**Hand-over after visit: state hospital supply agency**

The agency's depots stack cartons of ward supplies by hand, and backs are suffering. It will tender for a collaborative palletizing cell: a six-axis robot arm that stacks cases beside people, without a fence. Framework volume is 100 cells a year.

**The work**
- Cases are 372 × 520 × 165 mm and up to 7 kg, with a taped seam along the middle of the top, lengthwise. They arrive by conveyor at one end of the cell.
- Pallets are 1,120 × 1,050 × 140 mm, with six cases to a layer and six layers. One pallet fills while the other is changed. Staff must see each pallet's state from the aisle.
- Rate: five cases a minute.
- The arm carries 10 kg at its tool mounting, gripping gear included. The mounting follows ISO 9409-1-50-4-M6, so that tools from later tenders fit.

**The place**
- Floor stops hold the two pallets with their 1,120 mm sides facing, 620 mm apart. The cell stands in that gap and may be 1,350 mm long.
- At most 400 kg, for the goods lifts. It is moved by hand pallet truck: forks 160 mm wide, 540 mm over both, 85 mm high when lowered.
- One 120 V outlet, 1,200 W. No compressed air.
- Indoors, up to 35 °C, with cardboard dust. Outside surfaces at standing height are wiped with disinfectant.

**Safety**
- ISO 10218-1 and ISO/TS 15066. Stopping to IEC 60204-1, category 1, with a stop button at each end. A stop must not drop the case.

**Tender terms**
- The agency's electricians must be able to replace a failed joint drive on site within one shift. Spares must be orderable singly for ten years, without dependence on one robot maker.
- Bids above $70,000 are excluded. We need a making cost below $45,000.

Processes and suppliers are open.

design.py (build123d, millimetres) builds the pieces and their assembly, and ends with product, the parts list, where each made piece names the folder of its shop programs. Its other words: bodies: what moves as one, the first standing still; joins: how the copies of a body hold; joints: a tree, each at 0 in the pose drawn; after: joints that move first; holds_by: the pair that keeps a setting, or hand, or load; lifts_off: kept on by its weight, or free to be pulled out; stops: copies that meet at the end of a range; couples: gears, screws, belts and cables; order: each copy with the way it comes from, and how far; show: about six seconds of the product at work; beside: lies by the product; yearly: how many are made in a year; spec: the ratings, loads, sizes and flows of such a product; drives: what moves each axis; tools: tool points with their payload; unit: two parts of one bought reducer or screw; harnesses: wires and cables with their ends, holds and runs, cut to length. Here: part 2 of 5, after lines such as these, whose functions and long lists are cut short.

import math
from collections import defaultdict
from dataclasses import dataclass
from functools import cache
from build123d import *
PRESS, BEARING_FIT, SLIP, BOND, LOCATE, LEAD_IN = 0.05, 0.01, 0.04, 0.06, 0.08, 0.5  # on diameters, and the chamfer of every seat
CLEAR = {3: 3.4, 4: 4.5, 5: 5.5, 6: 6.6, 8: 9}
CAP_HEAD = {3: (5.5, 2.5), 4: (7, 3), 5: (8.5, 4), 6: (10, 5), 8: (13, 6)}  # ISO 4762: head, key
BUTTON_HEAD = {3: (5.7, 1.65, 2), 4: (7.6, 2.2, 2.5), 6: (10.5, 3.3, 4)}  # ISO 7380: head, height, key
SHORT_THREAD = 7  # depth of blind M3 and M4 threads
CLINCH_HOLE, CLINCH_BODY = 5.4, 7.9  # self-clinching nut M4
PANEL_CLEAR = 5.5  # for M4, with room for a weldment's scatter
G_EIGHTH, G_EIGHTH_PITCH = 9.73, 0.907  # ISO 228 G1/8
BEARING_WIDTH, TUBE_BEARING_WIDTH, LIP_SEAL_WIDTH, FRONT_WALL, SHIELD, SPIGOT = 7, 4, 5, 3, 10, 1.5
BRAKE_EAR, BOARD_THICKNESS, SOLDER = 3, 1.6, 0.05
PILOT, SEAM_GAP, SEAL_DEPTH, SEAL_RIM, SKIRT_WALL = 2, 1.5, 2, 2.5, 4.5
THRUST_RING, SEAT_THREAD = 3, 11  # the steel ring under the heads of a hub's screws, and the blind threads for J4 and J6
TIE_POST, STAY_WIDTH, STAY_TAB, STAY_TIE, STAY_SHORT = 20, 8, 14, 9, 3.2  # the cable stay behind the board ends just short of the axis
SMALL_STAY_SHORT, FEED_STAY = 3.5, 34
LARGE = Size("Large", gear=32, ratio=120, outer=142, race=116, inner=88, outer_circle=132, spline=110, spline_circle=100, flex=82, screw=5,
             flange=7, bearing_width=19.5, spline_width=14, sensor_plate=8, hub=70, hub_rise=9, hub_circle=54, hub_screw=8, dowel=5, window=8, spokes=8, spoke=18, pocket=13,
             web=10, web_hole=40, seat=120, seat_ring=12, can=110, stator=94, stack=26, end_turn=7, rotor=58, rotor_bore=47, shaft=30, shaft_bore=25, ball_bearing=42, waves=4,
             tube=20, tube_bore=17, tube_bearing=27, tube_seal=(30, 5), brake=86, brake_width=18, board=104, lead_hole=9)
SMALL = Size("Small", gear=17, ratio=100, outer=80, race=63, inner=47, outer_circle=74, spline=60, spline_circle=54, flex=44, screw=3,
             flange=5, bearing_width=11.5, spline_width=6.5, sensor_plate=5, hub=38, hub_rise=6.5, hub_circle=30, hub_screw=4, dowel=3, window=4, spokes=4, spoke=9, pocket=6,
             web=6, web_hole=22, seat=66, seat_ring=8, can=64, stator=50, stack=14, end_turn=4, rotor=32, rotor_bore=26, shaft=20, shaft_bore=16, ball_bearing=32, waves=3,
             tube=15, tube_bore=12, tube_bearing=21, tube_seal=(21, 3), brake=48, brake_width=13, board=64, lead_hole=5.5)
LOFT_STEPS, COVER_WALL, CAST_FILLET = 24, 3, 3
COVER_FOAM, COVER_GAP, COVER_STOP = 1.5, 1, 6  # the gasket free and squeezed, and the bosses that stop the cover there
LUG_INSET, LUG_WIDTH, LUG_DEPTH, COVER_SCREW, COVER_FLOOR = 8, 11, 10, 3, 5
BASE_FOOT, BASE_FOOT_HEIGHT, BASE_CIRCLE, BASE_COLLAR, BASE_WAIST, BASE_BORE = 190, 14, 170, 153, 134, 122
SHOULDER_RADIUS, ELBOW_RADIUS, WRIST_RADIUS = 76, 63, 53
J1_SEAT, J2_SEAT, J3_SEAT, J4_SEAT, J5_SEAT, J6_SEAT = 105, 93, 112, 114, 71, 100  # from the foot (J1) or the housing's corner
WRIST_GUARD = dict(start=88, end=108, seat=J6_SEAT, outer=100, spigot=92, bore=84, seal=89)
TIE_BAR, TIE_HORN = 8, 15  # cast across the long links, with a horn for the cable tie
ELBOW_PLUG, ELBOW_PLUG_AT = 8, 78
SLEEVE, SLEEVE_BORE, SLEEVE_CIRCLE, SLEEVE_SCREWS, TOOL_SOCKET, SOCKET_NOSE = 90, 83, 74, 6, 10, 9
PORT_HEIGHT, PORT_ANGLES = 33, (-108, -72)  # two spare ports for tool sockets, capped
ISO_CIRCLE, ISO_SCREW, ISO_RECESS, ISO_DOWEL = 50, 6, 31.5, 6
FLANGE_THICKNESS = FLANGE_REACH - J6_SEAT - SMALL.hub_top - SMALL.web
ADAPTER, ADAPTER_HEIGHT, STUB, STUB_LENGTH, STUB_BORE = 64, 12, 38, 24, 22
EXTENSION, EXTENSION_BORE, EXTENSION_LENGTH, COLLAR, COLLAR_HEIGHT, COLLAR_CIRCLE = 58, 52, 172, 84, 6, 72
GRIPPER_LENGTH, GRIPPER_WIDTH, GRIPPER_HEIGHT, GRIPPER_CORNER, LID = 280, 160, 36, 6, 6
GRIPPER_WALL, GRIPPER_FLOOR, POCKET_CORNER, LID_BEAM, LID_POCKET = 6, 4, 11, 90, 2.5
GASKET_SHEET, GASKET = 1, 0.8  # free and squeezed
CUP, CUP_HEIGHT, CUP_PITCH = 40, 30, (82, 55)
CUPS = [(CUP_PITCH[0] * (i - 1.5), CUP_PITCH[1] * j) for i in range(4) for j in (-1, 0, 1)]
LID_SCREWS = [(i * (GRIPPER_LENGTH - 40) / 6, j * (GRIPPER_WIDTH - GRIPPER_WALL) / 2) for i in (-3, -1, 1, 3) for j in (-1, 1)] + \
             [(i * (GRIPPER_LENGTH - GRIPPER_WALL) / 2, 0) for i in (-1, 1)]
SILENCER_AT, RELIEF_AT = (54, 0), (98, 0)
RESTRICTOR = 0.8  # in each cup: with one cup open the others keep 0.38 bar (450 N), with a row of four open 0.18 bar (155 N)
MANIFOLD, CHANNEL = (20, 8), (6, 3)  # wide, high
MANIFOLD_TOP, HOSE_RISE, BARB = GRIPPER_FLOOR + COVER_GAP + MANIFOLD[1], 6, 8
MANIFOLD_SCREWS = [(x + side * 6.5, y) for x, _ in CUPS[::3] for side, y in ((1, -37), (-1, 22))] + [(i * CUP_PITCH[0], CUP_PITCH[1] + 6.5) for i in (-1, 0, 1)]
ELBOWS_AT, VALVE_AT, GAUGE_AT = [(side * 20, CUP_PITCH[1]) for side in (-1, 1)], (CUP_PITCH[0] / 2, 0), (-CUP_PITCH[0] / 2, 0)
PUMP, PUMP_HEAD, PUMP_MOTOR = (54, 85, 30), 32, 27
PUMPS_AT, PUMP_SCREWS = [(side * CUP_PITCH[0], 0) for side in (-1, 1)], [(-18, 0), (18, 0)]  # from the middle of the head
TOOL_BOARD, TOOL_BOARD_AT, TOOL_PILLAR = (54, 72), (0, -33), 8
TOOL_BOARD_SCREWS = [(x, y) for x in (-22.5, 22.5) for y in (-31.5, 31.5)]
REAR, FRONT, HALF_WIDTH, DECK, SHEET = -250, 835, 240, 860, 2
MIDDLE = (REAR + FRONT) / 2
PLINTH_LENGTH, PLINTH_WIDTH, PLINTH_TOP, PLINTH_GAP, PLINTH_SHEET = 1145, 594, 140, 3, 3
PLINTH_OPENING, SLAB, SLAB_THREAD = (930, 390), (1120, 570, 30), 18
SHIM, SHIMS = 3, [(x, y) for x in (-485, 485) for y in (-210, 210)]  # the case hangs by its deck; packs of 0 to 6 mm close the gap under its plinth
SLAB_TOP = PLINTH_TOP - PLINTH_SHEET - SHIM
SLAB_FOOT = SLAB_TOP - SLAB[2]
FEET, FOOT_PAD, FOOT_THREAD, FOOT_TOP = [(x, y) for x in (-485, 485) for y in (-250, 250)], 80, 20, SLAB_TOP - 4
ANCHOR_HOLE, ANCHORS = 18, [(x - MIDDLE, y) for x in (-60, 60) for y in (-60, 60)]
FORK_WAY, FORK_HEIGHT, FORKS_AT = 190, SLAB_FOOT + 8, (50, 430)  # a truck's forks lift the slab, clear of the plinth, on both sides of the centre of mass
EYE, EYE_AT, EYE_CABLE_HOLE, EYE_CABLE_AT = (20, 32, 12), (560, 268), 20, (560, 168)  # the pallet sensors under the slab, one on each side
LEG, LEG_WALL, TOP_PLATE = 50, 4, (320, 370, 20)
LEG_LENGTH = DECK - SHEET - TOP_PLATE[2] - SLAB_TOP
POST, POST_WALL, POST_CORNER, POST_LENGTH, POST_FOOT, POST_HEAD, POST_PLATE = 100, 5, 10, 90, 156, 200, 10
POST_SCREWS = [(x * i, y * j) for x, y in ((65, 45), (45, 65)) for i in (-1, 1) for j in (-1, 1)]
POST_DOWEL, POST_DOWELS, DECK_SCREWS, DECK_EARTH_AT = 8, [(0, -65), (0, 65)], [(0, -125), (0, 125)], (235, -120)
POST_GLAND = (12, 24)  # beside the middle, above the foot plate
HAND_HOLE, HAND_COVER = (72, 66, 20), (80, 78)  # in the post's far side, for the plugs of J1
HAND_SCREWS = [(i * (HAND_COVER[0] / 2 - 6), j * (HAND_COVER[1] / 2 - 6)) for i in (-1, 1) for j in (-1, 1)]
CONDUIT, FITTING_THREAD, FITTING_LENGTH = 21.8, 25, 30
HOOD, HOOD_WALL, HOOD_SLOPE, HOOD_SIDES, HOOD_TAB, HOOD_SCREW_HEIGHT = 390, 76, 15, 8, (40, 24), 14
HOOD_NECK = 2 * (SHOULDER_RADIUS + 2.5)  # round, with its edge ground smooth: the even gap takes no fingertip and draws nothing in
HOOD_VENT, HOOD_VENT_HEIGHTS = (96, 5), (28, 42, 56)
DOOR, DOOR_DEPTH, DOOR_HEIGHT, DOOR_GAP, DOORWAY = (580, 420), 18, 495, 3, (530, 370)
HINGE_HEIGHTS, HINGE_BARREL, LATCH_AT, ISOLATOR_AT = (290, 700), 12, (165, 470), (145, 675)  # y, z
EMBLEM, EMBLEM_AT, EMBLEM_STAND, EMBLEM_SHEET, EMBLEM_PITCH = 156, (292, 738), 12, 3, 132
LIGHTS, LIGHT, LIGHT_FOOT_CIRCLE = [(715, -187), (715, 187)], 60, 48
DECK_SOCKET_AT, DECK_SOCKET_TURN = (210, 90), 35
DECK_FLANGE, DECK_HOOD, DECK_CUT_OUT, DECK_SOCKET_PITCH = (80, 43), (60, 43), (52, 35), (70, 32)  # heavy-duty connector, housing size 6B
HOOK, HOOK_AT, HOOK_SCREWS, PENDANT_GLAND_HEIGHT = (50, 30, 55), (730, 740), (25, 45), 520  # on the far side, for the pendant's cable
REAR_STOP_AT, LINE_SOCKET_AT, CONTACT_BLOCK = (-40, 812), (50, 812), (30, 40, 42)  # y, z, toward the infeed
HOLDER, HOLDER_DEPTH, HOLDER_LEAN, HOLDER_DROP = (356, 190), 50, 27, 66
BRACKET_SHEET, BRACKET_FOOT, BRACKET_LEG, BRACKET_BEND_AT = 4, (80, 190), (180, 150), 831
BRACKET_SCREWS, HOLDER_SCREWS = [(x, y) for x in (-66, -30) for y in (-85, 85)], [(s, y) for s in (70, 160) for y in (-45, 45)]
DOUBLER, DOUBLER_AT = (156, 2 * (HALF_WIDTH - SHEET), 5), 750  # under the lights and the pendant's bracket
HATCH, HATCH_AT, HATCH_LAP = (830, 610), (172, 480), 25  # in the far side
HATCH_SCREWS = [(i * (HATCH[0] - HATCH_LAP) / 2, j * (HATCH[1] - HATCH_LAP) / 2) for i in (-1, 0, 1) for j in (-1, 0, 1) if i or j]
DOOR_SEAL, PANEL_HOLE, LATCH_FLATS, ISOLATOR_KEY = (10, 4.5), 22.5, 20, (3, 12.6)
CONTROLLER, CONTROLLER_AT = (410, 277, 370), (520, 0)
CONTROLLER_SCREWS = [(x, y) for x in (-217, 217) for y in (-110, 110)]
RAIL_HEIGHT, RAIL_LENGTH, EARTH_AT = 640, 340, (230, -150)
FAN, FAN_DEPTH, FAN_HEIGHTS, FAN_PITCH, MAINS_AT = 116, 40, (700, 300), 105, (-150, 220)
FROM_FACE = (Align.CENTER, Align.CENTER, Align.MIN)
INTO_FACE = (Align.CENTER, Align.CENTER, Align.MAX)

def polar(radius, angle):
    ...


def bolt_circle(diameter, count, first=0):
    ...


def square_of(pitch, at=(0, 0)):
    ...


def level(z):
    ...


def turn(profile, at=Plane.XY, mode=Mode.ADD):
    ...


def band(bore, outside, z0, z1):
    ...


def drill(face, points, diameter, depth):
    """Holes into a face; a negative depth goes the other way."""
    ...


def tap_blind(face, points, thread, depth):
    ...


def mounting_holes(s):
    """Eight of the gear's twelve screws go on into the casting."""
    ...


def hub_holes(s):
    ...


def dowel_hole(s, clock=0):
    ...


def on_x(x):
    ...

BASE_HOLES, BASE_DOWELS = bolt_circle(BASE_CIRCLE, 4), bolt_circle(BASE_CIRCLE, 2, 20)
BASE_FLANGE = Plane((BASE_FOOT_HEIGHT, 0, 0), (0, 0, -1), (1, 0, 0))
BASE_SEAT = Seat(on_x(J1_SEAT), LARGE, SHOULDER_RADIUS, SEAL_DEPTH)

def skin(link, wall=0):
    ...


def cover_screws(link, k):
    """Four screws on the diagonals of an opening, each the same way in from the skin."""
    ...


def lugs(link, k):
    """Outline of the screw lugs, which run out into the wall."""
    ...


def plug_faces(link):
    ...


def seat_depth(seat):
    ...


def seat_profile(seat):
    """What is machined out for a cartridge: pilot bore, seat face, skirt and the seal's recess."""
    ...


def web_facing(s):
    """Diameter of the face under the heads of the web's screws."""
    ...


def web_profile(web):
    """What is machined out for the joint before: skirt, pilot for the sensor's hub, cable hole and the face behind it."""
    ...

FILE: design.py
@cache
def room(link):
    """The hollow of a casting: the inner loft less seat rings, webs, lugs and tie bars."""
    with BuildPart() as hollow:
        add(skin(link, link.wall))
        for seat in link.seats:
            turn(band(0, 2 * seat.radius + 20, -seat_depth(seat), seat.skirt + 1), seat.plane, Mode.SUBTRACT)
        for web in link.webs:
            turn(band(0, 2 * web.radius, -web.size.web - 1.6, web.skirt + 1), web.plane, Mode.SUBTRACT)
        fillet([edge for face in hollow.faces().filter_by(GeomType.PLANE) for edge in face.edges()], CAST_FILLET)
        for k in range(len(link.openings)):
            extrude(lugs(link, k), LUG_DEPTH, both=True, mode=Mode.SUBTRACT)
        for x, y in link.tie_bars:
            turn([(0, -70), (TIE_BAR + 4, -70), (TIE_BAR, 0), (TIE_BAR + 4, 70), (0, 70)], Plane((x, y, 0)), Mode.SUBTRACT)
            turn([(0, 0), (TIE_BAR - 2, 0), (TIE_BAR - 2, TIE_HORN, 1), (0, TIE_HORN)], Plane((x, y, 0), (0, 0, 1), (1, 0, 0)), Mode.SUBTRACT)
    return hollow.part.solids().sort_by(SortBy.VOLUME)[-1]


@cache
def make_link(link):
    outside, hollow = skin(link), room(link)
    with BuildPart() as casting:
        add(outside)
        for plane in link.openings:
            split(bisect_by=plane, keep=Keep.BOTTOM)
        add(hollow, mode=Mode.SUBTRACT)
        for seat in link.seats:
            if guard := seat.guard:
                turn([(0, -seat_depth(seat) + 1), (guard["spigot"], -seat_depth(seat) + 1), (guard["spigot"], 0, LEAD_IN), (0, 0)], seat.plane)
            turn(seat_profile(seat), seat.plane, Mode.SUBTRACT)
            if guard:
                tap_blind(seat.plane, mounting_holes(seat.size), seat.size.screw, SEAT_THREAD)
            else:
                drill(seat.plane, mounting_holes(seat.size), seat.size.screw, seat.size.seat_ring + 1)
        for web in link.webs:
            s = web.size
            turn(web_profile(web), web.plane, Mode.SUBTRACT)
            drill(web.plane, hub_holes(s), CLEAR[s.hub_screw], s.web)
            drill(web.plane, dowel_hole(s, web.clock), s.dowel, s.web)
        for k, plane in enumerate(link.openings):
            tap_blind(plane, cover_screws(link, k), COVER_SCREW, SHORT_THREAD)
        for face in plug_faces(link):
            drill(face, [(0, 0)], ELBOW_PLUG, link.wall + 2)
    return casting.part


@cache
def cap(link, k=0):
    """The part of the skin that a cover takes."""
    return skin(link).split(link.openings[k].offset(COVER_GAP))


def make_cover(link, k=0):
    plane, screws, outside, inside, bosses = link.openings[k].offset(COVER_GAP), cover_screws(link, k), cap(link, k), skin(link, COVER_WALL), lugs(link, k)
    with BuildPart() as hollow:
        add(inside)
        split(bisect_by=plane.offset(-COVER_GAP / 2))
        extrude(bosses, SHOULDER_RADIUS, mode=Mode.SUBTRACT)
    with BuildPart() as cover:
        add(outside)
        add(hollow.part, mode=Mode.SUBTRACT)
        with Locations(*[plane.location * Pos(*p) for p in screws]):
            Cylinder(COVER_STOP / 2, COVER_GAP, align=INTO_FACE)
        drill(plane.offset(COVER_FLOOR + SHOULDER_RADIUS), screws, CAP_HEAD[COVER_SCREW][0] + 1, SHOULDER_RADIUS)
        drill(plane.offset(COVER_FLOOR), screws, CLEAR[COVER_SCREW], COVER_FLOOR + COVER_GAP)
    return cover.part


def rim(link, k=0):
    """The machined face of an opening, laid on XY."""
    plane = link.openings[k]
    return plane.to_local_coords(make_link(link).faces().filter_by(plane).sort_by(SortBy.AREA)[-1])


def gasket_outline(link, k=0):
    """As large as the cover, as open as the casting, and closed round each screw."""
    plane, screws = link.openings[k].offset(COVER_GAP), cover_screws(link, k)
    edge = plane.to_local_coords(cap(link, k).faces().filter_by(plane)[0]).outer_wire()
    mouth = max(rim(link, k).inner_wires(), key=lambda wire: wire.length)
    with BuildSketch() as outline:
        with BuildLine():
            Spline(*edge.positions([n / 48 for n in range(48)]), periodic=True)
        make_face()
        add(Face(mouth), mode=Mode.SUBTRACT)
        with Locations(*screws):
            Circle(COVER_STOP / 2 + 0.1, mode=Mode.SUBTRACT)
    return outline.sketch.face()


def make_cover_gasket(link, k=0):
    face = gasket_outline(link, k)
    with BuildPart() as gasket:
        extrude(face, COVER_FOAM, dir=(0, 0, 1))
    return gasket.part


def make_base():
    foot, top, axis = BASE_FOOT_HEIGHT, J1_SEAT + SEAL_DEPTH, on_x(0)
    with BuildPart() as base:
        turn([(0, 0), *base_outline(0, top), (0, top)], axis)
        turn(band(0, BASE_BORE, 0, J1_SEAT - LARGE.seat_ring), axis, Mode.SUBTRACT)
        turn(seat_profile(BASE_SEAT), BASE_SEAT.plane, Mode.SUBTRACT)
        tap_blind(BASE_SEAT.plane, mounting_holes(LARGE), LARGE.screw, LARGE.seat_ring)
        drill(BASE_FLANGE, BASE_HOLES, CLEAR[8], foot)
        drill(BASE_FLANGE, BASE_DOWELS, POST_DOWEL, foot)
    return base.part


def base_outline(bottom, top):
    return [(BASE_FOOT, bottom), (BASE_FOOT, BASE_FOOT_HEIGHT), (BASE_COLLAR, BASE_FOOT_HEIGHT), (BASE_COLLAR, BASE_FOOT_HEIGHT + 4), (BASE_WAIST, BASE_FOOT_HEIGHT + 14),
            (BASE_WAIST, J1_SEAT - 36), (2 * SHOULDER_RADIUS, J1_SEAT - 16), (2 * SHOULDER_RADIUS, top)]


def guard_profile(guard):
    start, end = guard["start"] - guard["seat"], guard["end"] - guard["seat"]
    return [(guard["spigot"] + BOND, start, LEAD_IN), (guard["outer"], start, LEAD_IN), (guard["outer"], end, 1), (guard["seal"], end),
            (guard["seal"], end - SEAL_DEPTH), (guard["bore"], end - SEAL_DEPTH), (guard["bore"], 1), (guard["spigot"] + BOND, 1)]


def make_guard(guard):
    """The ring that closes round the gear of J4 or J6 and carries its seal."""
    with BuildPart() as ring:
        turn(guard_profile(guard))
    return ring.part


# ---- Tool flange, in the frame of the J6 cartridge
SLEEVE_END = SMALL.hub_top + SMALL.web
SLEEVE_HOLES, ISO_HOLES, ISO_PIN = bolt_circle(SLEEVE_CIRCLE, SLEEVE_SCREWS), bolt_circle(ISO_CIRCLE, 4, 45), [(ISO_CIRCLE / 2, 0)]


def wrist_sleeve_profile():
    mouth, hub = WRIST_GUARD["end"] - J6_SEAT + SEAM_GAP, SMALL.hub_top
    return [(0, hub), (SMALL.hub, hub), (SMALL.hub, hub - PILOT, LEAD_IN), (SLEEVE_BORE, hub - PILOT), (SLEEVE_BORE, mouth, LEAD_IN), (SLEEVE, mouth, 0.3),
            (SLEEVE, SLEEVE_END + SPIGOT, 0.3), (SLEEVE - 4, SLEEVE_END + SPIGOT, 0.3), (SLEEVE - 4, SLEEVE_END), (0, SLEEVE_END)]


def make_wrist_sleeve():
    face, s = level(SLEEVE_END), SMALL
    with BuildPart() as sleeve:
        turn(wrist_sleeve_profile())
        drill(face, [(0, 0)], TOOL_SOCKET, s.web)
        drill(face, hub_holes(s), CLEAR[s.hub_screw], s.web)
        drill(face, dowel_hole(s), s.dowel, s.web)
        drill(face, SLEEVE_HOLES, 4, s.web + PILOT)
        for angle in PORT_ANGLES:
            drill(radial(SLEEVE, angle, PORT_HEIGHT), [(0, 0)], TOOL_SOCKET, SLEEVE - SLEEVE_BORE)
    return sleeve.part


def make_port_cap():
    with BuildPart() as cap:
        turn([(0, -4), (TOOL_SOCKET, -4, LEAD_IN), (TOOL_SOCKET, 0), (13, 0), (13, 5, 1), (0, 5)])
        extrude(hexagon(4, 5), -3, mode=Mode.SUBTRACT)
    return cap.part


def tool_flange_profile():
    relief, top = web_facing(SMALL) + 1, FLANGE_THICKNESS
    return [(relief, 0, LEAD_IN), (SLEEVE - 4 - SLIP, 0, LEAD_IN), (SLEEVE - 4 - SLIP, SPIGOT + 0.2), (SLEEVE, SPIGOT + 0.2, 0.3), (SLEEVE, top, 1),
            (ISO_RECESS, top, LEAD_IN), (ISO_RECESS, 4.5), (relief, 4.5)]


FLANGE_SINK, ADAPTER_SINK, EXTENSION_SINK, CROSS_SCREW = 4.5, 6.5, 5.5, 5  # counterbores
CROSS_ANGLES, CROSS_DROP = (0, 180), STUB_LENGTH / 2


def make_tool_flange():
    face = level(FLANGE_THICKNESS)
    with BuildPart() as flange:
        turn(tool_flange_profile())
        drill(face, ISO_HOLES, ISO_SCREW, FLANGE_THICKNESS)
        drill(face, ISO_PIN, ISO_DOWEL, FLANGE_THICKNESS)
        drill(face, SLEEVE_HOLES, CLEAR[4], FLANGE_THICKNESS)
        drill(face, SLEEVE_HOLES, CAP_HEAD[4][0] + 1, FLANGE_SINK)
    return flange.part


def make_tool_socket():
    with BuildPart() as socket:
        turn([(0, -SMALL.web), (TOOL_SOCKET, -SMALL.web), (TOOL_SOCKET, 0), (8, 0), (8, SOCKET_NOSE), (0, SOCKET_NOSE)])  # IEC 61076-2-104 M8
        extrude(hexagon(13), 3)
    return socket.part


# ---- Vacuum gripper
def radial(diameter, angle, z):
    return Plane((*polar(diameter / 2, angle), z), (0, 0, 1), (*polar(1, angle), 0))


def tool_adapter_profile():
    end = ADAPTER_HEIGHT + STUB_LENGTH
    return [(STUB_BORE, -4, LEAD_IN), (ISO_RECESS - SLIP, -4, LEAD_IN), (ISO_RECESS - SLIP, 0), (ADAPTER, 0, LEAD_IN), (ADAPTER, ADAPTER_HEIGHT, LEAD_IN),
            (STUB - SLIP, ADAPTER_HEIGHT), (STUB - SLIP, end, 1), (STUB_BORE, end, 1)]


def make_tool_adapter():
    face = level(ADAPTER_HEIGHT)
    with BuildPart() as adapter:
        turn(tool_adapter_profile())
        drill(face, ISO_HOLES, CLEAR[ISO_SCREW], ADAPTER_HEIGHT)
        drill(face, ISO_HOLES, CAP_HEAD[ISO_SCREW][0] + 1, ADAPTER_SINK)
        drill(face, ISO_PIN, ISO_DOWEL, ADAPTER_HEIGHT)
        for angle in CROSS_ANGLES:
            drill(radial(STUB, angle, ADAPTER_HEIGHT + CROSS_DROP), [(0, 0)], CROSS_SCREW, STUB / 2)
    return adapter.part


COLLAR_HOLES = bolt_circle(COLLAR_CIRCLE, 4, 45)


def extension_profile():
    top, neck = EXTENSION_LENGTH, EXTENSION_LENGTH - STUB_LENGTH
    return [(EXTENSION_BORE, 0, LEAD_IN), (COLLAR, 0, LEAD_IN), (COLLAR, COLLAR_HEIGHT, 1), (EXTENSION, COLLAR_HEIGHT, 1), (EXTENSION, top, LEAD_IN),
            (STUB, top, 1), (STUB, neck), (EXTENSION_BORE, neck - 4)]


def make_extension():
    with BuildPart() as extension:
        turn(extension_profile())
        drill(level(COLLAR_HEIGHT), COLLAR_HOLES, CLEAR[4], COLLAR_HEIGHT)
        for angle in CROSS_ANGLES:
            side = radial(EXTENSION, angle, EXTENSION_LENGTH - CROSS_DROP)
            drill(side, [(0, 0)], CLEAR[CROSS_SCREW], EXTENSION / 2)
            drill(side, [(0, 0)], CAP_HEAD[CROSS_SCREW][0] + 1, EXTENSION_SINK)
    return extension.part


def lid_pockets(less=0):
    """They lighten the lid on both sides of the beam that the extension is screwed to."""
    length = (GRIPPER_LENGTH - LID_BEAM) / 2 - GRIPPER_WALL
    with BuildSketch() as outline:
        with GridLocations(LID_BEAM + length, 0, 2, 1):
            RectangleRounded(length - less, GRIPPER_WIDTH - 2 * GRIPPER_WALL - less, max(POCKET_CORNER - less / 2, 1))
    return outline.sketch


def make_gripper_lid():
    face = level(LID)
    with BuildPart() as lid:
        with BuildSketch():
            RectangleRounded(GRIPPER_LENGTH, GRIPPER_WIDTH, GRIPPER_CORNER)
        extrude(amount=LID)
        extrude(lid_pockets(), LID_POCKET, mode=Mode.SUBTRACT)
        drill(face, LID_SCREWS, CLEAR[3], LID)
        drill(face, COLLAR_HOLES, 4, LID)
        drill(face, [SILENCER_AT, RELIEF_AT], G_EIGHTH, LID)
        drill(face, [(0, 0)], TOOL_SOCKET, LID)
    return lid.part


def gripper_rim():
    with BuildSketch() as outline:
        RectangleRounded(GRIPPER_LENGTH, GRIPPER_WIDTH, GRIPPER_CORNER)
        RectangleRounded(GRIPPER_LENGTH - 2 * GRIPPER_WALL, GRIPPER_WIDTH - 2 * GRIPPER_WALL, POCKET_CORNER, mode=Mode.SUBTRACT)
    return outline.sketch


def make_gripper_gasket():
    with BuildPart() as gasket:
        extrude(gripper_rim(), GASKET_SHEET)
        drill(Plane.XY, LID_SCREWS, CLEAR[3], -GASKET_SHEET)
    return gasket.part


def floor_holes():
    """For the pumps' screws."""
    return [(x0 + x, y0 + y) for x0, y0 in PUMPS_AT for x, y in PUMP_SCREWS]


def floor_threads():
    return MANIFOLD_SCREWS + [(TOOL_BOARD_AT[0] + x, TOOL_BOARD_AT[1] + y) for x, y in TOOL_BOARD_SCREWS]


def make_gripper_body():
    """The tray is the pumps' heat sink; their exhaust sweeps it and leaves by the silencer."""
    floor = level(GRIPPER_FLOOR)
    with BuildPart() as body:
        extrude(gripper_rim(), GRIPPER_HEIGHT)
        with BuildSketch():
            RectangleRounded(GRIPPER_LENGTH, GRIPPER_WIDTH, GRIPPER_CORNER)
        extrude(amount=GRIPPER_FLOOR)
        drill(floor, CUPS, G_EIGHTH, GRIPPER_FLOOR)
        drill(floor, floor_holes(), CLEAR[3], GRIPPER_FLOOR)
        drill(floor, floor_threads(), 3, GRIPPER_FLOOR)
        tap_blind(level(GRIPPER_HEIGHT), LID_SCREWS, 3, SHORT_THREAD)
    return body.part


def comb_lines():
    """A tooth over each row of three cups, and the back that joins them."""
    return [*zip(CUPS[::3], CUPS[2::3]), (CUPS[2], CUPS[-1])]


def comb(width, corner=0):
    with BuildSketch() as outline:
        for start, end in comb_lines():
            SlotCenterPoint((Vector(start) + Vector(end)) / 2, end, width)
        if corner:
            fillet([v for v in outline.vertices() if math.isclose(v.Y, CUP_PITCH[1] - width / 2)], corner)
    return outline.sketch


def manifold_outline():
    return comb(MANIFOLD[0], corner=6)


def make_manifold():
    face = level(MANIFOLD[1])
    with BuildPart() as manifold:
        extrude(manifold_outline(), MANIFOLD[1])
        extrude(comb(CHANNEL[0]), CHANNEL[1], mode=Mode.SUBTRACT)
        drill(face, MANIFOLD_SCREWS, CLEAR[3], MANIFOLD[1])
        drill(face, [*ELBOWS_AT, VALVE_AT, GAUGE_AT], 5, MANIFOLD[1])
    return manifold.part


def manifold_gasket_sheet():
    with BuildSketch() as outline:
        add(manifold_outline())
        add(comb(CHANNEL[0]), mode=Mode.SUBTRACT)
        with Locations(*MANIFOLD_SCREWS):
            Circle(CLEAR[3] / 2, mode=Mode.SUBTRACT)
    return Sheet(outline.sketch, COVER_FOAM)


def make_manifold_gasket():
    return fold(manifold_gasket_sheet())


def make_suction_cup():
    """Without its filter disc, which keeps paper dust out and is changed from below"""
    with BuildPart() as cup:
        turn([(5, -5), (20, -5, 1), (22, -9), (CUP - 4, -13, 1), (24, -18, 1), (CUP, -CUP_HEIGHT + 3), (CUP, -CUP_HEIGHT), (CUP - 3, -CUP_HEIGHT),
              (20, -18), (CUP - 10, -13), (16, -9), (5, -9)])
        with BuildSketch():
            RegularPolygon(7, 6, major_radius=False)
            Circle(2.5, mode=Mode.SUBTRACT)
        extrude(amount=-5)
        turn(band(5, G_EIGHTH, 0, GRIPPER_FLOOR))
        turn(band(RESTRICTOR, 6, 0, 1))
    return cup.part


def make_vacuum_pump():
    """The suction barb is in the middle of the head, and the exhaust beside it."""
    width, length, height = PUMP
    axis = Plane((0, PUMP_HEAD / 2, height / 2), (1, 0, 0), (0, 1, 0))
    with BuildPart() as pump:
        extrude(panel(width, PUMP_HEAD, corner=3), height)
        turn([(0, -length), (PUMP_MOTOR, -length, 1), (PUMP_MOTOR, -1), (5, -1), (5, BARB, LEAD_IN), (0, BARB)], axis)
        drill(axis.offset(BARB), [(0, 0), (width / 3, 0)], 3, 2 * BARB)
        drill(Plane.XY, PUMP_SCREWS, 3, -SHORT_THREAD)
    return pump.part


def make_hose_elbow():
    outlet = radial(0, 0, HOSE_RISE)
    with BuildPart() as elbow:
        turn([(0, -4), (5, -4), (5, 0), (9, 0), (9, HOSE_RISE + 4, 1), (0, HOSE_RISE + 4)])
        turn([(0, 0), (5, 0), (5, BARB + 4, LEAD_IN), (0, BARB + 4)], outlet)
        drill(level(HOSE_RISE + 2), [(0, 0)], 3, HOSE_RISE + 6)
        drill(outlet, [(0, 0)], 2.8, -BARB - 4)
    return elbow.part


def make_port_unit(diameter, height):
    """The release valve or the vacuum sensor, on an M5 stud."""
    with BuildPart() as unit:
        turn([(2, -4), (5, -4), (5, 0), (diameter, 0, LEAD_IN), (diameter, height, 1), (0, height), (0, 2), (2, 2)])
    return unit.part


def tool_board_outline():
    return panel(*TOOL_BOARD, corner=3)


def make_gripper_board():
    with BuildPart() as board:
        extrude(tool_board_outline(), BOARD_THICKNESS)
        drill(level(BOARD_THICKNESS), TOOL_BOARD_SCREWS, 3.2, BOARD_THICKNESS)
    return board.part


def make_breather(outside, height):
    with BuildPart() as breather:
        turn([(5, -LID + 0.5), (G_EIGHTH, -LID + 0.5), (G_EIGHTH, 0), (outside, 0), (outside, height, 1.5), (0, height), (0, height - 2), (5, height - 2)])
    return breather.part


# ---- Standard parts
def hexagon(across, z=0):
    with BuildSketch(level(z)) as outline:
        RegularPolygon(across / 2, 6, major_radius=False)
    return outline.sketch


def make_cap_screw(d, length):
    head, key = CAP_HEAD[d]
    with BuildPart() as screw:
        turn([(0, -length), (d, -length, min(0.12 * d, 0.6)), (d, 0), (head, 0), (head, d, 0.09 * d), (0, d)])
        extrude(hexagon(key, d), -0.55 * d, mode=Mode.SUBTRACT)
    return screw.part


def make_button_screw(d, length):
    head, height, key = BUTTON_HEAD[d]
    with BuildPart() as screw:
        with BuildSketch(Plane.XZ):
            with BuildLine():
                Polyline((0.2 * head, height), (0, height), (0, -length), (0.38 * d, -length), (d / 2, 0.12 * d - length), (d / 2, 0), (head / 2, 0), (head / 2, 0.15 * height))
                ThreePointArc((head / 2, 0.15 * height), (0.37 * head, 0.65 * height), (0.2 * head, height))
            make_face()
        revolve()
        extrude(hexagon(key, height), -0.6 * height, mode=Mode.SUBTRACT)
    return screw.part


def make_set_screw(d, length):
    with BuildPart() as screw:
        turn([(0, -length), (d, -length, 0.6), (d, 0), (0, 0)])
        extrude(hexagon(d / 2), -0.39 * length, mode=Mode.SUBTRACT)
    return screw.part


def make_dowel(d, length):
    with BuildPart() as dowel:
        turn([(0, 0), (d, 0, d / 10), (d, length, d / 10), (0, length)])
    return dowel.part


def make_diamond_pin(d, length):
    """Its shank is p6, for a hole of H7. Its head is relieved along x, toward the round dowel, so that the pitch of the two may stray."""
    shank, head = d + 2 * BEARING_FIT, d - BEARING_FIT
    with BuildPart() as pin:
        turn([(0, 0), (shank, 0, LEAD_IN), (shank, length / 2), (head, length / 2), (head, length, d / 10), (0, length)])
        with BuildSketch(level(length)):
            Circle(d)
            Polygon((0.4 * d, 0), (0, 0.7 * d), (-0.4 * d, 0), (0, -0.7 * d), mode=Mode.SUBTRACT)
        extrude(amount=-length / 2, mode=Mode.SUBTRACT)
    return pin.part


def make_clinch_nut():
    with BuildPart() as nut:
        turn([(4, -0.9), (CLINCH_HOLE, -0.9), (CLINCH_HOLE, 0), (CLINCH_BODY, 0), (CLINCH_BODY, 2), (4, 2)])
    return nut.part


def make_lock_nut(d):
    with BuildPart() as nut:
        extrude(hexagon(d + 5), 4)
        drill(level(4), [(0, 0)], d, 4)
    return nut.part


def make_gland(d, cable):
    top = 13 + 0.75 * d
    with BuildPart() as gland:
        turn([(0, -8), (d, -8), (d, 5.5), (d + 5, 5.5), (d + 5, top - 5), (d, top), (0, top)])
        extrude(hexagon(d + 3), 3.5)
        drill(level(top), [(0, 0)], cable, top + 8)
    return gland.part


def make_conduit_fitting():
    """Its claws latch in the conduit's ribs; the plugs of the harness pass through its bore."""
    d, top = FITTING_THREAD, FITTING_LENGTH
    with BuildPart() as fitting:
        turn([(d - 5, -8, LEAD_IN), (d, -8, LEAD_IN), (d, 0), (d + 4, 0), (d + 4, top, 1), (CONDUIT, top, LEAD_IN), (CONDUIT, 6), (d - 5, 6)])
        with BuildSketch():
            RegularPolygon((d + 5) / 2, 6, major_radius=False)
            Circle(d / 2, mode=Mode.SUBTRACT)
        extrude(amount=6)
    return fitting.part


# ---- Sheet metal: the outside lies on z = 0, and flanges fold up
@dataclass
class Flange:
    heading: float  # the way it leaves the base
    start: float  # where its bend begins
    width: float
    outline: Sketch  # x runs on from the end of the bend
    angle: float = 90


@dataclass
class Sheet:
    outline: Sketch
    thickness: float
    flanges: list = ()


def bend_radius(thickness):
    return thickness if thickness < 3 else 4


def setback(thickness):
    return thickness + bend_radius(thickness)


def flange_plane(heading, start, thickness, angle=90):
    along, up = polar(1, angle)
    return Plane(Rot(0, 0, heading) * Plane((start + setback(thickness) * up, 0, setback(thickness) * (1 - along)), (along, 0, up), (-up, 0, along)).location)


def fold(sheet):
    t = sheet.thickness
    with BuildPart() as piece:
        extrude(sheet.outline, t, dir=(0, 0, 1))
        for f in sheet.flanges:
            edge = Face(Wire.make_polygon([(f.start, y, z) for y, z in ((-f.width / 2, 0), (f.width / 2, 0), (f.width / 2, t), (-f.width / 2, t))]))
            revolve(Rot(0, 0, f.heading) * edge, Axis((*polar(f.start, f.heading), setback(t)), polar(1, f.heading - 90)), f.angle)
            plane = flange_plane(f.heading, f.start, t, f.angle)
            extrude(plane * f.outline, t, dir=plane.z_dir)
    return piece.part


def panel(length, width, holes=(), corner=0, windows=(), from_edge=False):
    """A rectangle with round holes (diameter, points) and windows (middle, length, width, corner)."""
    with BuildSketch() as outline:
        with Locations((length / 2 if from_edge else 0, 0)):
            RectangleRounded(length, width, corner) if corner else Rectangle(length, width)
        for diameter, points in holes:
            with Locations(*points):
                Circle(diameter / 2, mode=Mode.SUBTRACT)
        for middle, *size in windows:
            with Locations(middle):
                RectangleRounded(*size, mode=Mode.SUBTRACT)
    return outline.sketch


def tray(length, width, depth, t, holes=(), windows=(), cuts=()):
    """A pan whose four walls meet at their inner edges. A cut in a wall: its heading, the middle (height, along), length, width and corner."""
    back = setback(t)  # the corners are TIG welded shut after folding, but drawn open
    cuts_in = lambda wall: [((height - back, along), *size) for heading, (height, along), *size in cuts if heading == wall]
    walls = [Flange(heading, along / 2 - back, across - 2 * back, panel(depth - back, across - 2 * t - 0.6, windows=cuts_in(heading), from_edge=True))
             for heading, along, across in ((0, length, width), (180, length, width), (90, width, length), (270, width, length))]
    return Sheet(panel(length - 2 * back, width - 2 * back, holes, windows=windows), t, walls)


def cable_stay_sheet(s):
    """Reaches from a pillar to the joint's axis, where the harness is tied to the waist of its tab."""
    reach = s.pillar_circle / 2 - (SMALL_STAY_SHORT if s is SMALL else STAY_SHORT) - setback(SHEET)
    with BuildSketch() as arm:
        Circle(STAY_WIDTH / 2)
        Rectangle(reach, STAY_WIDTH, align=(Align.MAX, Align.CENTER))
        Circle(CLEAR[3] / 2, mode=Mode.SUBTRACT)
    notches = [(STAY_TIE - setback(SHEET), side * STAY_WIDTH / 2) for side in (-1, 1)]
    return Sheet(arm.sketch, SHEET, [Flange(180, reach, STAY_WIDTH, panel(STAY_TAB - setback(SHEET), STAY_WIDTH, [(3.5, notches)], from_edge=True))])


def feed_stay_sheet():
    """Holds the harness in the shoulder, beside the axis of J1."""
    with BuildSketch() as outline:
        SlotCenterPoint((0, FEED_STAY / 2 - 1), (0, 0), STAY_WIDTH)
        SlotCenterPoint((-STAY_TAB / 2, FEED_STAY), (0, FEED_STAY), 5)
        Circle(CLEAR[3] / 2, mode=Mode.SUBTRACT)
    return Sheet(outline.sketch, SHEET)


def make_feed_stay():
    return fold(feed_stay_sheet())


def make_cable_stay(s):
    return fold(cable_stay_sheet(s))


# ---- Cabinet
EYE_SCREWS = [(6, y) for y in (-12.7, 12.7)]


def ballast_slab_sheet():
    return Sheet(panel(*SLAB[:2], corner=20), SLAB[2])


def eye_threads():
    return [(EYE_AT[0] + side * x - MIDDLE, side * (EYE_AT[1] + y)) for side in (-1, 1) for x, y in EYE_SCREWS]


def eye_cable_holes():
    return [(EYE_CABLE_AT[0] - MIDDLE, side * EYE_CABLE_AT[1]) for side in (-1, 1)]


def make_ballast_slab():
    face = level(SLAB[2])
    with BuildPart() as slab:
        extrude(ballast_slab_sheet().outline, SLAB[2])
        drill(face, FEET, FOOT_THREAD, SLAB[2])
        drill(face, ANCHORS, ANCHOR_HOLE, SLAB[2])
        drill(face, eye_cable_holes(), EYE_CABLE_HOLE, SLAB[2])
        tap_blind(face, slab_threads(), 6, SLAB_THREAD)
        tap_blind(face, SHIMS, 8, SLAB_THREAD)
        tap_blind(Plane.XY, eye_threads(), 3, -SHORT_THREAD)
    return slab.part


def slab_threads():
    return [(CONTROLLER_AT[0] + x - MIDDLE, CONTROLLER_AT[1] + y) for x, y in CONTROLLER_SCREWS] + [(EARTH_AT[0] - MIDDLE, EARTH_AT[1])]


def make_levelling_foot():
    with BuildPart() as foot:
        turn([(0, 0), (FOOT_PAD, 0), (FOOT_PAD, 6), (30, 18), (FOOT_THREAD, 18), (FOOT_THREAD, FOOT_TOP, 1.5), (0, FOOT_TOP)])
        extrude(hexagon(24, 18), 14)
    return foot.part


def make_pallet_sensor():
    with BuildPart() as sensor:
        extrude(panel(*EYE[:2], [(CLEAR[3], EYE_SCREWS)], corner=1), -EYE[2])
    return sensor.part


def box_tube(size, wall, corner):
    return panel(size, size, corner=corner, windows=[((0, 0), size - 2 * wall, size - 2 * wall, corner - wall)])


def make_frame_leg():
    with BuildPart() as leg:
        extrude(box_tube(LEG, LEG_WALL, 2 * LEG_WALL), LEG_LENGTH)
        drill(radial(LEG, 0, RAIL_HEIGHT - SLAB_TOP), [(0, 0)], 4, LEG_WALL)  # takes the rail, and vents the weld
    return leg.part


def top_plate_sheet():
    return Sheet(panel(*TOP_PLATE[:2], corner=10), TOP_PLATE[2])


def make_top_plate():
    with BuildPart() as plate:
        extrude(top_plate_sheet().outline, TOP_PLATE[2])
        drill(level(TOP_PLATE[2]), POST_SCREWS, 8, TOP_PLATE[2])
        drill(level(TOP_PLATE[2]), POST_DOWELS, POST_DOWEL, TOP_PLATE[2])
        drill(level(TOP_PLATE[2]), DECK_SCREWS, 6, TOP_PLATE[2])
    return plate.part


def plinth_sheet():
    """Ways for forks and windows for the pallet sensors in both long walls, and ways for a spanner to three feet; the cell is levelled about the fourth."""
    depth, high = PLINTH_TOP - PLINTH_GAP, 2 * (FORK_HEIGHT - PLINTH_GAP)
    cuts = [(180, (depth, side * (FEET[-1][1] - 50)), high, 130, 10) for side in (-1, 1)] + [(270, (depth, FEET[-1][0]), high, 110, 10)]
    for heading, side in ((90, -1), (270, 1)):
        cuts += [(heading, (depth, side * (x - MIDDLE)), high, FORK_WAY, 10) for x in FORKS_AT]
        cuts += [(heading, (PLINTH_TOP - SLAB_FOOT + EYE[2] / 2, side * (EYE_AT[0] - MIDDLE)), EYE[2] + 8, EYE[0] + 6, 4)]
    return tray(PLINTH_LENGTH, PLINTH_WIDTH, depth, PLINTH_SHEET, [(12, SHIMS)], [((0, 0), *PLINTH_OPENING, 20)], cuts)


def make_plinth():
    return fold(plinth_sheet())


LIGHT_SCREWS = bolt_circle(LIGHT_FOOT_CIRCLE, 3)

DECK_SOCKET_SCREWS = [(i * DECK_SOCKET_PITCH[0] / 2, j * DECK_SOCKET_PITCH[1] / 2) for i in (-1, 1) for j in (-1, 1)]
AT_DECK_SOCKET = Pos(*DECK_SOCKET_AT, DECK) * Rot(0, 0, DECK_SOCKET_TURN)
EMBLEM_SCREWS = square_of(EMBLEM_PITCH)


def deck_nuts():
    return [tuple((AT_DECK_SOCKET * Pos(*p)).position)[:2] for p in DECK_SOCKET_SCREWS]


def doubler_threads():
    groups = [(light, LIGHT_SCREWS) for light in LIGHTS] + [((BRACKET_BEND_AT, 0), BRACKET_SCREWS)]
    return [(x0 + x, y0 + y) for (x0, y0), points in groups for x, y in points]


def on_doubler(points):
    return [(x - DOUBLER_AT, y) for x, y in points]


def deck_doubler_sheet():
    return Sheet(panel(*DOUBLER[:2], [(17, on_doubler(LIGHTS))], corner=3), DOUBLER[2])


def make_deck_doubler():
    with BuildPart() as doubler:
        extrude(deck_doubler_sheet().outline, DOUBLER[2])
        drill(level(DOUBLER[2]), on_doubler(doubler_threads()), 4, DOUBLER[2])
    return doubler.part


def cabinet_shell_sheet():
    """Deck, front and rear in one piece."""
    back, width = setback(SHEET), 2 * (HALF_WIDTH - SHEET)
    length, height = FRONT - REAR - 2 * back, DECK - PLINTH_TOP - back
    on_deck = lambda points: [(x - MIDDLE, -y) for x, y in points]
    down = lambda z: DECK - back - z
    deck = panel(length, width, [(CLEAR[8], on_deck(POST_SCREWS + POST_DOWELS)), (CLINCH_HOLE, on_deck(deck_nuts())), (PANEL_CLEAR, on_deck(doubler_threads())),
                                 (CLEAR[6], on_deck([*DECK_SCREWS, DECK_EARTH_AT])), (16.5, on_deck(LIGHTS))])
    deck -= Pos(*on_deck([DECK_SOCKET_AT])[0]) * Rot(0, 0, -DECK_SOCKET_TURN) * panel(*DECK_CUT_OUT, corner=3)
    front = panel(height, width, windows=[((down(DOOR_HEIGHT), 0), *DOORWAY, 10)], from_edge=True)
    fans, on_rear = [(down(z), 0) for z in FAN_HEIGHTS], lambda *points: [(down(z), y) for y, z in points]
    rear = panel(height, width, [(FAN + 1, fans), (CLINCH_HOLE, [p for fan in fans for p in square_of(FAN_PITCH, fan)]),
                                 (16.5, on_rear(MAINS_AT, LINE_SOCKET_AT)), (PANEL_HOLE, on_rear(REAR_STOP_AT))], from_edge=True)
    return Sheet(deck, SHEET, [Flange(0, length / 2, width, front), Flange(180, length / 2, width, rear)])


def make_cabinet_shell():
    return fold(cabinet_shell_sheet())


def side_panel_sheet(emblem):
    """The near side carries the emblem plate, and the far side the service hatch and the pendant's cable."""
    with BuildSketch() as outline:
        with Locations((MIDDLE, (DECK + PLINTH_TOP) / 2)):
            Rectangle(FRONT - REAR, DECK - PLINTH_TOP)
        fillet(outline.vertices().group_by(Axis.Y)[-1], setback(SHEET))
        if emblem:
            with Locations(*square_of(EMBLEM_PITCH, EMBLEM_AT)):
                Circle(CLINCH_HOLE / 2, mode=Mode.SUBTRACT)
        else:
            with Locations(HATCH_AT):
                RectangleRounded(*(side - 2 * HATCH_LAP for side in HATCH), 20, mode=Mode.SUBTRACT)
                with Locations(*HATCH_SCREWS):
                    Circle(CLINCH_HOLE / 2, mode=Mode.SUBTRACT)
            with Locations(*[(HOOK_AT[0], HOOK_AT[1] + z) for z in HOOK_SCREWS]):
                Circle(CLINCH_HOLE / 2, mode=Mode.SUBTRACT)
            with Locations((HOOK_AT[0], PENDANT_GLAND_HEIGHT)):
                Circle(16.5 / 2, mode=Mode.SUBTRACT)
    return Sheet(outline.sketch, SHEET)


def make_side_panel(emblem):
    return fold(side_panel_sheet(emblem))


def service_hatch_sheet():
    return Sheet(panel(*HATCH, [(PANEL_CLEAR, HATCH_SCREWS)], corner=10), SHEET)


def make_service_hatch():
    return fold(service_hatch_sheet())


def emblem_plate_sheet():
    return Sheet(panel(EMBLEM, EMBLEM, [(CLEAR[4], EMBLEM_SCREWS)], corner=6), EMBLEM_SHEET)


def make_emblem_plate():
    return fold(emblem_plate_sheet())


def door_sheet():
    pan, (latch_at, isolator_at) = tray(*DOOR, DOOR_DEPTH, SHEET), [(z - DOOR_HEIGHT, y) for y, z in (LATCH_AT, ISOLATOR_AT)]
    with BuildSketch() as latch_hole:
        Circle(PANEL_HOLE / 2)
        Rectangle(LATCH_FLATS + 0.3, PANEL_HOLE, mode=Mode.INTERSECT)
    with BuildSketch() as face:
        add(pan.outline)
        with Locations(latch_at):
            add(latch_hole.sketch, mode=Mode.SUBTRACT)
        with Locations(isolator_at):  # IEC 60947-5-1 panel hole with its keyway
            Circle(PANEL_HOLE / 2, mode=Mode.SUBTRACT)
            Rectangle(ISOLATOR_KEY[1] + 0.3, ISOLATOR_KEY[0] + 0.3, align=(Align.MIN, Align.CENTER), mode=Mode.SUBTRACT)
    return Sheet(face.sketch, SHEET, pan.flanges)


def make_door_seal():
    """Foam strip round the doorway, under the door's rim."""
    outside = [side + 4 for side in DOOR]
    with BuildPart() as seal:
        extrude(panel(*outside, corner=2, windows=[((0, 0), *(side - 2 * DOOR_SEAL[0] for side in outside), 1)]), DOOR_SEAL[1])
    return seal.part


def make_door():
    return fold(door_sheet())


HINGE_STAND, HINGE_LEAF, HINGE_PIN, DOOR_SWING = 9, 40, 6, 110
DOOR_FACE = FRONT + DOOR_GAP + DOOR_DEPTH


def make_hinge_pin_half():
    with BuildPart() as half:
        Cylinder(HINGE_BARREL / 2, HINGE_LEAF, align=INTO_FACE)
        Cylinder(HINGE_PIN / 2, HINGE_LEAF - 10, align=FROM_FACE)
        Box(HINGE_STAND, 4, HINGE_LEAF, align=(Align.MAX, Align.CENTER, Align.MAX))
        with Locations(Rot(0, 0, 90 - DOOR_SWING) * Pos(HINGE_STAND - 0.5, -2)):  # the stop
            Box(6, 3, 6, align=Align.MAX)
            Box(2.5, 3, 6, align=(Align.MAX, Align.MAX, Align.MIN))
    return half.part


def make_hinge_door_half():
    with BuildPart() as half:
        Cylinder(HINGE_BARREL / 2, HINGE_LEAF, align=FROM_FACE)
        Box(4, HINGE_STAND, HINGE_LEAF, align=(Align.CENTER, Align.MIN, Align.MIN))
        drill(Plane.XY, [(0, 0)], HINGE_PIN + 0.1, 8 - HINGE_LEAF)
    return half.part


LATCH_GRIP = DOOR_FACE - FRONT + SHEET


def make_latch_housing():
    with BuildPart() as housing:
        turn([(12.1, -16), (22, -16), (22, 0), (28, 0), (28, 3, 1), (16.2, 3), (16.2, -2), (12.1, -2)])
        with GridLocations(0, LATCH_FLATS + 2, 1, 2):
            Box(22, 2, 16, align=INTO_FACE, mode=Mode.SUBTRACT)
    return housing.part


def make_latch_spindle():
    with BuildPart() as spindle:
        turn([(0, -LATCH_GRIP), (12, -LATCH_GRIP), (12, -2), (16, -2), (16, 2.5), (0, 2.5)])
        with Locations((0, 0, -LATCH_GRIP)):
            Box(8, 8, 2.8, align=INTO_FACE)
        with Locations((0, 0, 2.5)):
            Box(2, 12, 2, align=INTO_FACE, mode=Mode.SUBTRACT)
        drill(level(-LATCH_GRIP - 2.8), [(0, 0)], 6, -12)
    return spindle.part


def make_latch_cam():
    with BuildPart() as cam:
        with BuildSketch(level(-LATCH_GRIP)):
            SlotCenterPoint((12, 0), (0, 0), 18)
            Rectangle(8.1, 8.1, mode=Mode.SUBTRACT)
        extrude(amount=-3)
        with BuildSketch(Plane((14, 0, -LATCH_GRIP), (0, 1, 0), (1, 0, 0))):  # a ramp on each edge draws the door on to its seal
            Polygon((3, 0), (9, -2), (9, 0), align=None)
            mirror(about=Plane.YZ)
        extrude(amount=20, mode=Mode.SUBTRACT)
    return cam.part


def make_isolator_plate():
    with BuildPart() as plate:
        turn([(8.1, -9), (14, -9), (14, -12), (22, -12), (22, 0), (66, 0), (64, 12, 2), (8.1, 12)])
        with Locations((0, ISOLATOR_KEY[1])):
            Box(ISOLATOR_KEY[0], 2, SHEET - 0.3, align=(Align.CENTER, Align.MAX, Align.MAX))
    return plate.part


def make_isolator_knob():
    with BuildPart() as knob:
        turn([(0, -12), (12, -12), (12, -9.1), (8, -9.1), (8, 12), (48, 12), (46, 20, 1), (0, 20)])  # its shaft is captive in the plate
        with BuildSketch(level(20)):
            SlotOverall(44, 14, rotation=90)
        extrude(amount=18, taper=4)
    return knob.part


def make_block(length, width, height, corner=3):
    with BuildPart() as block:
        extrude(panel(length, width, corner=corner), height)
    return block.part


ISOLATOR_BLOCK = (48, 56, 50)


def make_switch_block(length, width, depth):
    with BuildPart() as switch:
        extrude(panel(length, width, corner=3), depth)
        drill(Plane.XY, [(0, 0)], 22, -12)
    return switch.part


def make_rear_stop():
    with BuildPart() as button:
        turn([(0, -12), (22, -12), (22, 0), (30, 0), (30, 14), (40, 14, 1), (40, 28, 5), (0, 28)])
    return button.part


def make_line_socket():
    with BuildPart() as socket:
        turn([(0, -10), (16, -10), (16, 0), (12, 0), (12, 14), (0, 14)])  # IEC 61076-2-101 M12
        extrude(hexagon(19), 4)
    return socket.part


# ---- Post and hood
def post_foot_sheet():
    return Sheet(panel(POST_FOOT, POST_FOOT, corner=14), POST_PLATE)


def make_post_foot():
    with BuildPart() as foot:
        extrude(post_foot_sheet().outline, POST_PLATE)
        drill(level(POST_PLATE), POST_SCREWS, CLEAR[8], POST_PLATE)
        drill(level(POST_PLATE), POST_DOWELS, POST_DOWEL, POST_PLATE)
    return foot.part


POST_SIDE = Plane((POST / 2, *POST_GLAND), (0, 1, 0), (1, 0, 0))
POST_BACK = Plane((0, POST / 2, POST_LENGTH / 2), (-1, 0, 0), (0, 1, 0))


def make_post_tube():
    with BuildPart() as tube:
        extrude(box_tube(POST, POST_WALL, POST_CORNER), POST_LENGTH)
        drill(POST_SIDE, [(0, 0)], FITTING_THREAD, POST_WALL)
        extrude(POST_BACK * panel(*HAND_HOLE[:2], corner=HAND_HOLE[2]), -POST_WALL, mode=Mode.SUBTRACT)
        drill(POST_BACK, HAND_SCREWS, 4, POST_WALL)
    return tube.part


def hand_cover_sheet():
    return Sheet(panel(*HAND_COVER, [(CLEAR[4], HAND_SCREWS)], corner=6), SHEET)


def make_hand_hole_cover():
    return fold(hand_cover_sheet())


def post_head_sheet():
    with BuildSketch() as outline:
        Circle(POST_HEAD / 2)
        RectangleRounded(POST - 2 * POST_WALL, POST - 2 * POST_WALL, POST_CORNER, mode=Mode.SUBTRACT)
        with Locations(*POST_SCREWS):
            Circle(5, mode=Mode.SUBTRACT)  # lets the key down to the foot's screws
    return Sheet(outline.sketch, POST_PLATE)


def make_post_head():
    with BuildPart() as head:
        extrude(post_head_sheet().outline, POST_PLATE)
        drill(level(POST_PLATE), BASE_HOLES, 8, POST_PLATE)
        drill(level(POST_PLATE), BASE_DOWELS, POST_DOWEL, POST_PLATE)
    return head.part


HOOD_TAB_START = HOOD / 2 - SHEET - setback(SHEET)


def hood_floor_sheet():
    width, height = HOOD_TAB
    with BuildSketch() as outline:
        RegularPolygon(HOOD_TAB_START, HOOD_SIDES, major_radius=False, rotation=180 / HOOD_SIDES)
        Circle(SHOULDER_RADIUS + 1, mode=Mode.SUBTRACT)
        with Locations(*BASE_HOLES):
            Circle(CLEAR[8] / 2, mode=Mode.SUBTRACT)
    tab = panel(height - setback(SHEET), width, [(CLINCH_HOLE, [(HOOD_SCREW_HEIGHT - setback(SHEET), 0)])], from_edge=True)
    return Sheet(outline.sketch, SHEET, [Flange(k * 360 / HOOD_SIDES, HOOD_TAB_START, width, tab) for k in range(HOOD_SIDES)])


def make_hood_floor():
    return fold(hood_floor_sheet())


def hood_facet_sheet(vented):
    """One side of the hood with its slope of roof; x runs up the side."""
    angle, start = 90 - HOOD_SLOPE, HOOD_WALL - setback(SHEET)
    half = lambda radius: radius * math.tan(math.pi / HOOD_SIDES) - 0.05
    eaves = HOOD / 2 - SHEET - bend_radius(SHEET) * (1 - polar(1, angle)[0])
    up_roof = lambda radius: (eaves - radius) / polar(1, HOOD_SLOPE)[0]
    seam = polar(HOOD_NECK / 2, 180 / HOOD_SIDES)[0]
    mirrored = lambda points: [(x, -y) for x, y in points] + points[::-1]
    with BuildSketch() as side:
        Polygon(*mirrored([(0, half(HOOD / 2 - SHEET)), (start - 5, half(HOOD / 2 - SHEET)), (start, half(eaves))]), align=None)
        with Locations((HOOD_SCREW_HEIGHT, 0)):
            Circle(CLEAR[4] / 2, mode=Mode.SUBTRACT)
        if vented:
            with Locations(*[(x, 0) for x in HOOD_VENT_HEIGHTS]):
                SlotOverall(*HOOD_VENT, rotation=90, mode=Mode.SUBTRACT)
    with BuildSketch() as roof:
        with BuildLine():
            edges = Polyline(*mirrored([(up_roof(seam), -half(seam)), (0, -half(eaves))]))
            ThreePointArc(edges @ 1, (up_roof(HOOD_NECK / 2), 0), edges @ 0)
        make_face()
    return Sheet(side.sketch, SHEET, [Flange(0, start, 2 * half(eaves), roof.sketch, angle)])


def make_hood_facet(vented):
    return fold(hood_facet_sheet(vented))


DECK_SOCKET_HEIGHT, DECK_PLUG_HEIGHT, DECK_INSERT, PLUG_THREAD = 29, 69, 10, 10
PLUG_ENTRY = radial(DECK_HOOD[0] + 2, 180, 48)


def make_deck_socket():
    with BuildPart() as socket:
        extrude(panel(*DECK_FLANGE, [(CLEAR[4], DECK_SOCKET_SCREWS)], corner=4), 4)
        extrude(panel(*DECK_HOOD, corner=6), DECK_SOCKET_HEIGHT)
        extrude(panel(DECK_CUT_OUT[0] - 8, DECK_CUT_OUT[1] - 1, corner=3), -DECK_INSERT)
    return socket.part


def make_deck_plug():
    with BuildPart() as plug:
        extrude(level(DECK_SOCKET_HEIGHT) * panel(*DECK_HOOD, corner=6), DECK_PLUG_HEIGHT - DECK_SOCKET_HEIGHT)
        fillet(plug.edges().group_by(Axis.Z)[-1], 4)
        turn(band(0, FITTING_THREAD + 5, -PLUG_THREAD, 0), PLUG_ENTRY)
        drill(PLUG_ENTRY, [(0, 0)], FITTING_THREAD, PLUG_THREAD)
    return plug.part


def make_plug_lever():
    """The stirrup that latches the plug on its socket."""
    with BuildPart() as lever:
        with BuildSketch(Plane.YZ):
            RectangleRounded(DECK_HOOD[1] + 3, 2 * DECK_PLUG_HEIGHT + 11, 5)
            RectangleRounded(DECK_HOOD[1], 2 * DECK_PLUG_HEIGHT + 8, 3.5, mode=Mode.SUBTRACT)
        extrude(amount=8)
        split(bisect_by=level(DECK_SOCKET_HEIGHT / 2))
    return lever.part


# ---- Lights and pendant
def make_light_foot():
    with BuildPart() as foot:
        turn([(13, -8), (16, -8, LEAD_IN), (16, 0), (LIGHT + 4, 0), (LIGHT + 4, 6, 1), (36, 6), (32, 24), (13, 24)])  # its neck lines the hole in the deck
        drill(level(6), LIGHT_SCREWS, CLEAR[4], 6)
    return foot.part


def make_light_module(height, bore=14):
    with BuildPart() as module:
        turn([(bore, 0), (LIGHT, 0, 1), (LIGHT, height, 1), (0, height), (0, height - 2), (LIGHT - 4, height - 2), (LIGHT - 4, 2), (bore, 2)])
    return module.part


def pendant_bracket_sheet():
    with BuildSketch() as foot:
        with Locations((-6, 0)):
            RectangleRounded(BRACKET_FOOT[0] - 6, BRACKET_FOOT[1], 8, align=(Align.MAX, Align.CENTER))
        Rectangle(10, BRACKET_LEG[1], align=(Align.MAX, Align.CENTER))
        with Locations(*BRACKET_SCREWS):
            Circle(CLEAR[4] / 2, mode=Mode.SUBTRACT)
    leg = panel(*BRACKET_LEG, [(CLINCH_HOLE, HOLDER_SCREWS)], from_edge=True)
    return Sheet(foot.sketch, BRACKET_SHEET, [Flange(0, 0, BRACKET_LEG[1], leg, 90 + HOLDER_LEAN)])


def make_pendant_bracket():
    return fold(pendant_bracket_sheet())


HOLDER_MIDDLE = HOLDER[0] / 2 - HOLDER_DROP  # along the bracket's leg
HOLDER_HOLES = [(s - HOLDER_MIDDLE, y) for s, y in HOLDER_SCREWS]
PENDANT_BOOT = (130, -105, 20)  # where the cable leaves the head's far side
TABLET, TABLET_AT, PENDANT_HEAD, SCREEN, SCREEN_AT, STOP_AT = (270, 180), -41, (78, 150, 36), (176, 136), -30, (130, 28)
PENDANT_HEIGHT = HOLDER_DEPTH - SHEET + 2


def pendant_holder_sheet():
    """The pendant stands in it by its weight, and lifts out with its cable through an open notch."""
    notch = 270, (HOLDER_DEPTH, PENDANT_BOOT[0]), 2 * (HOLDER_DEPTH - PENDANT_BOOT[2] + 8), 20, 8
    return tray(*HOLDER, HOLDER_DEPTH, SHEET, [(CLEAR[4], HOLDER_HOLES)], cuts=[notch])


def make_pendant_holder():
    return fold(pendant_holder_sheet())
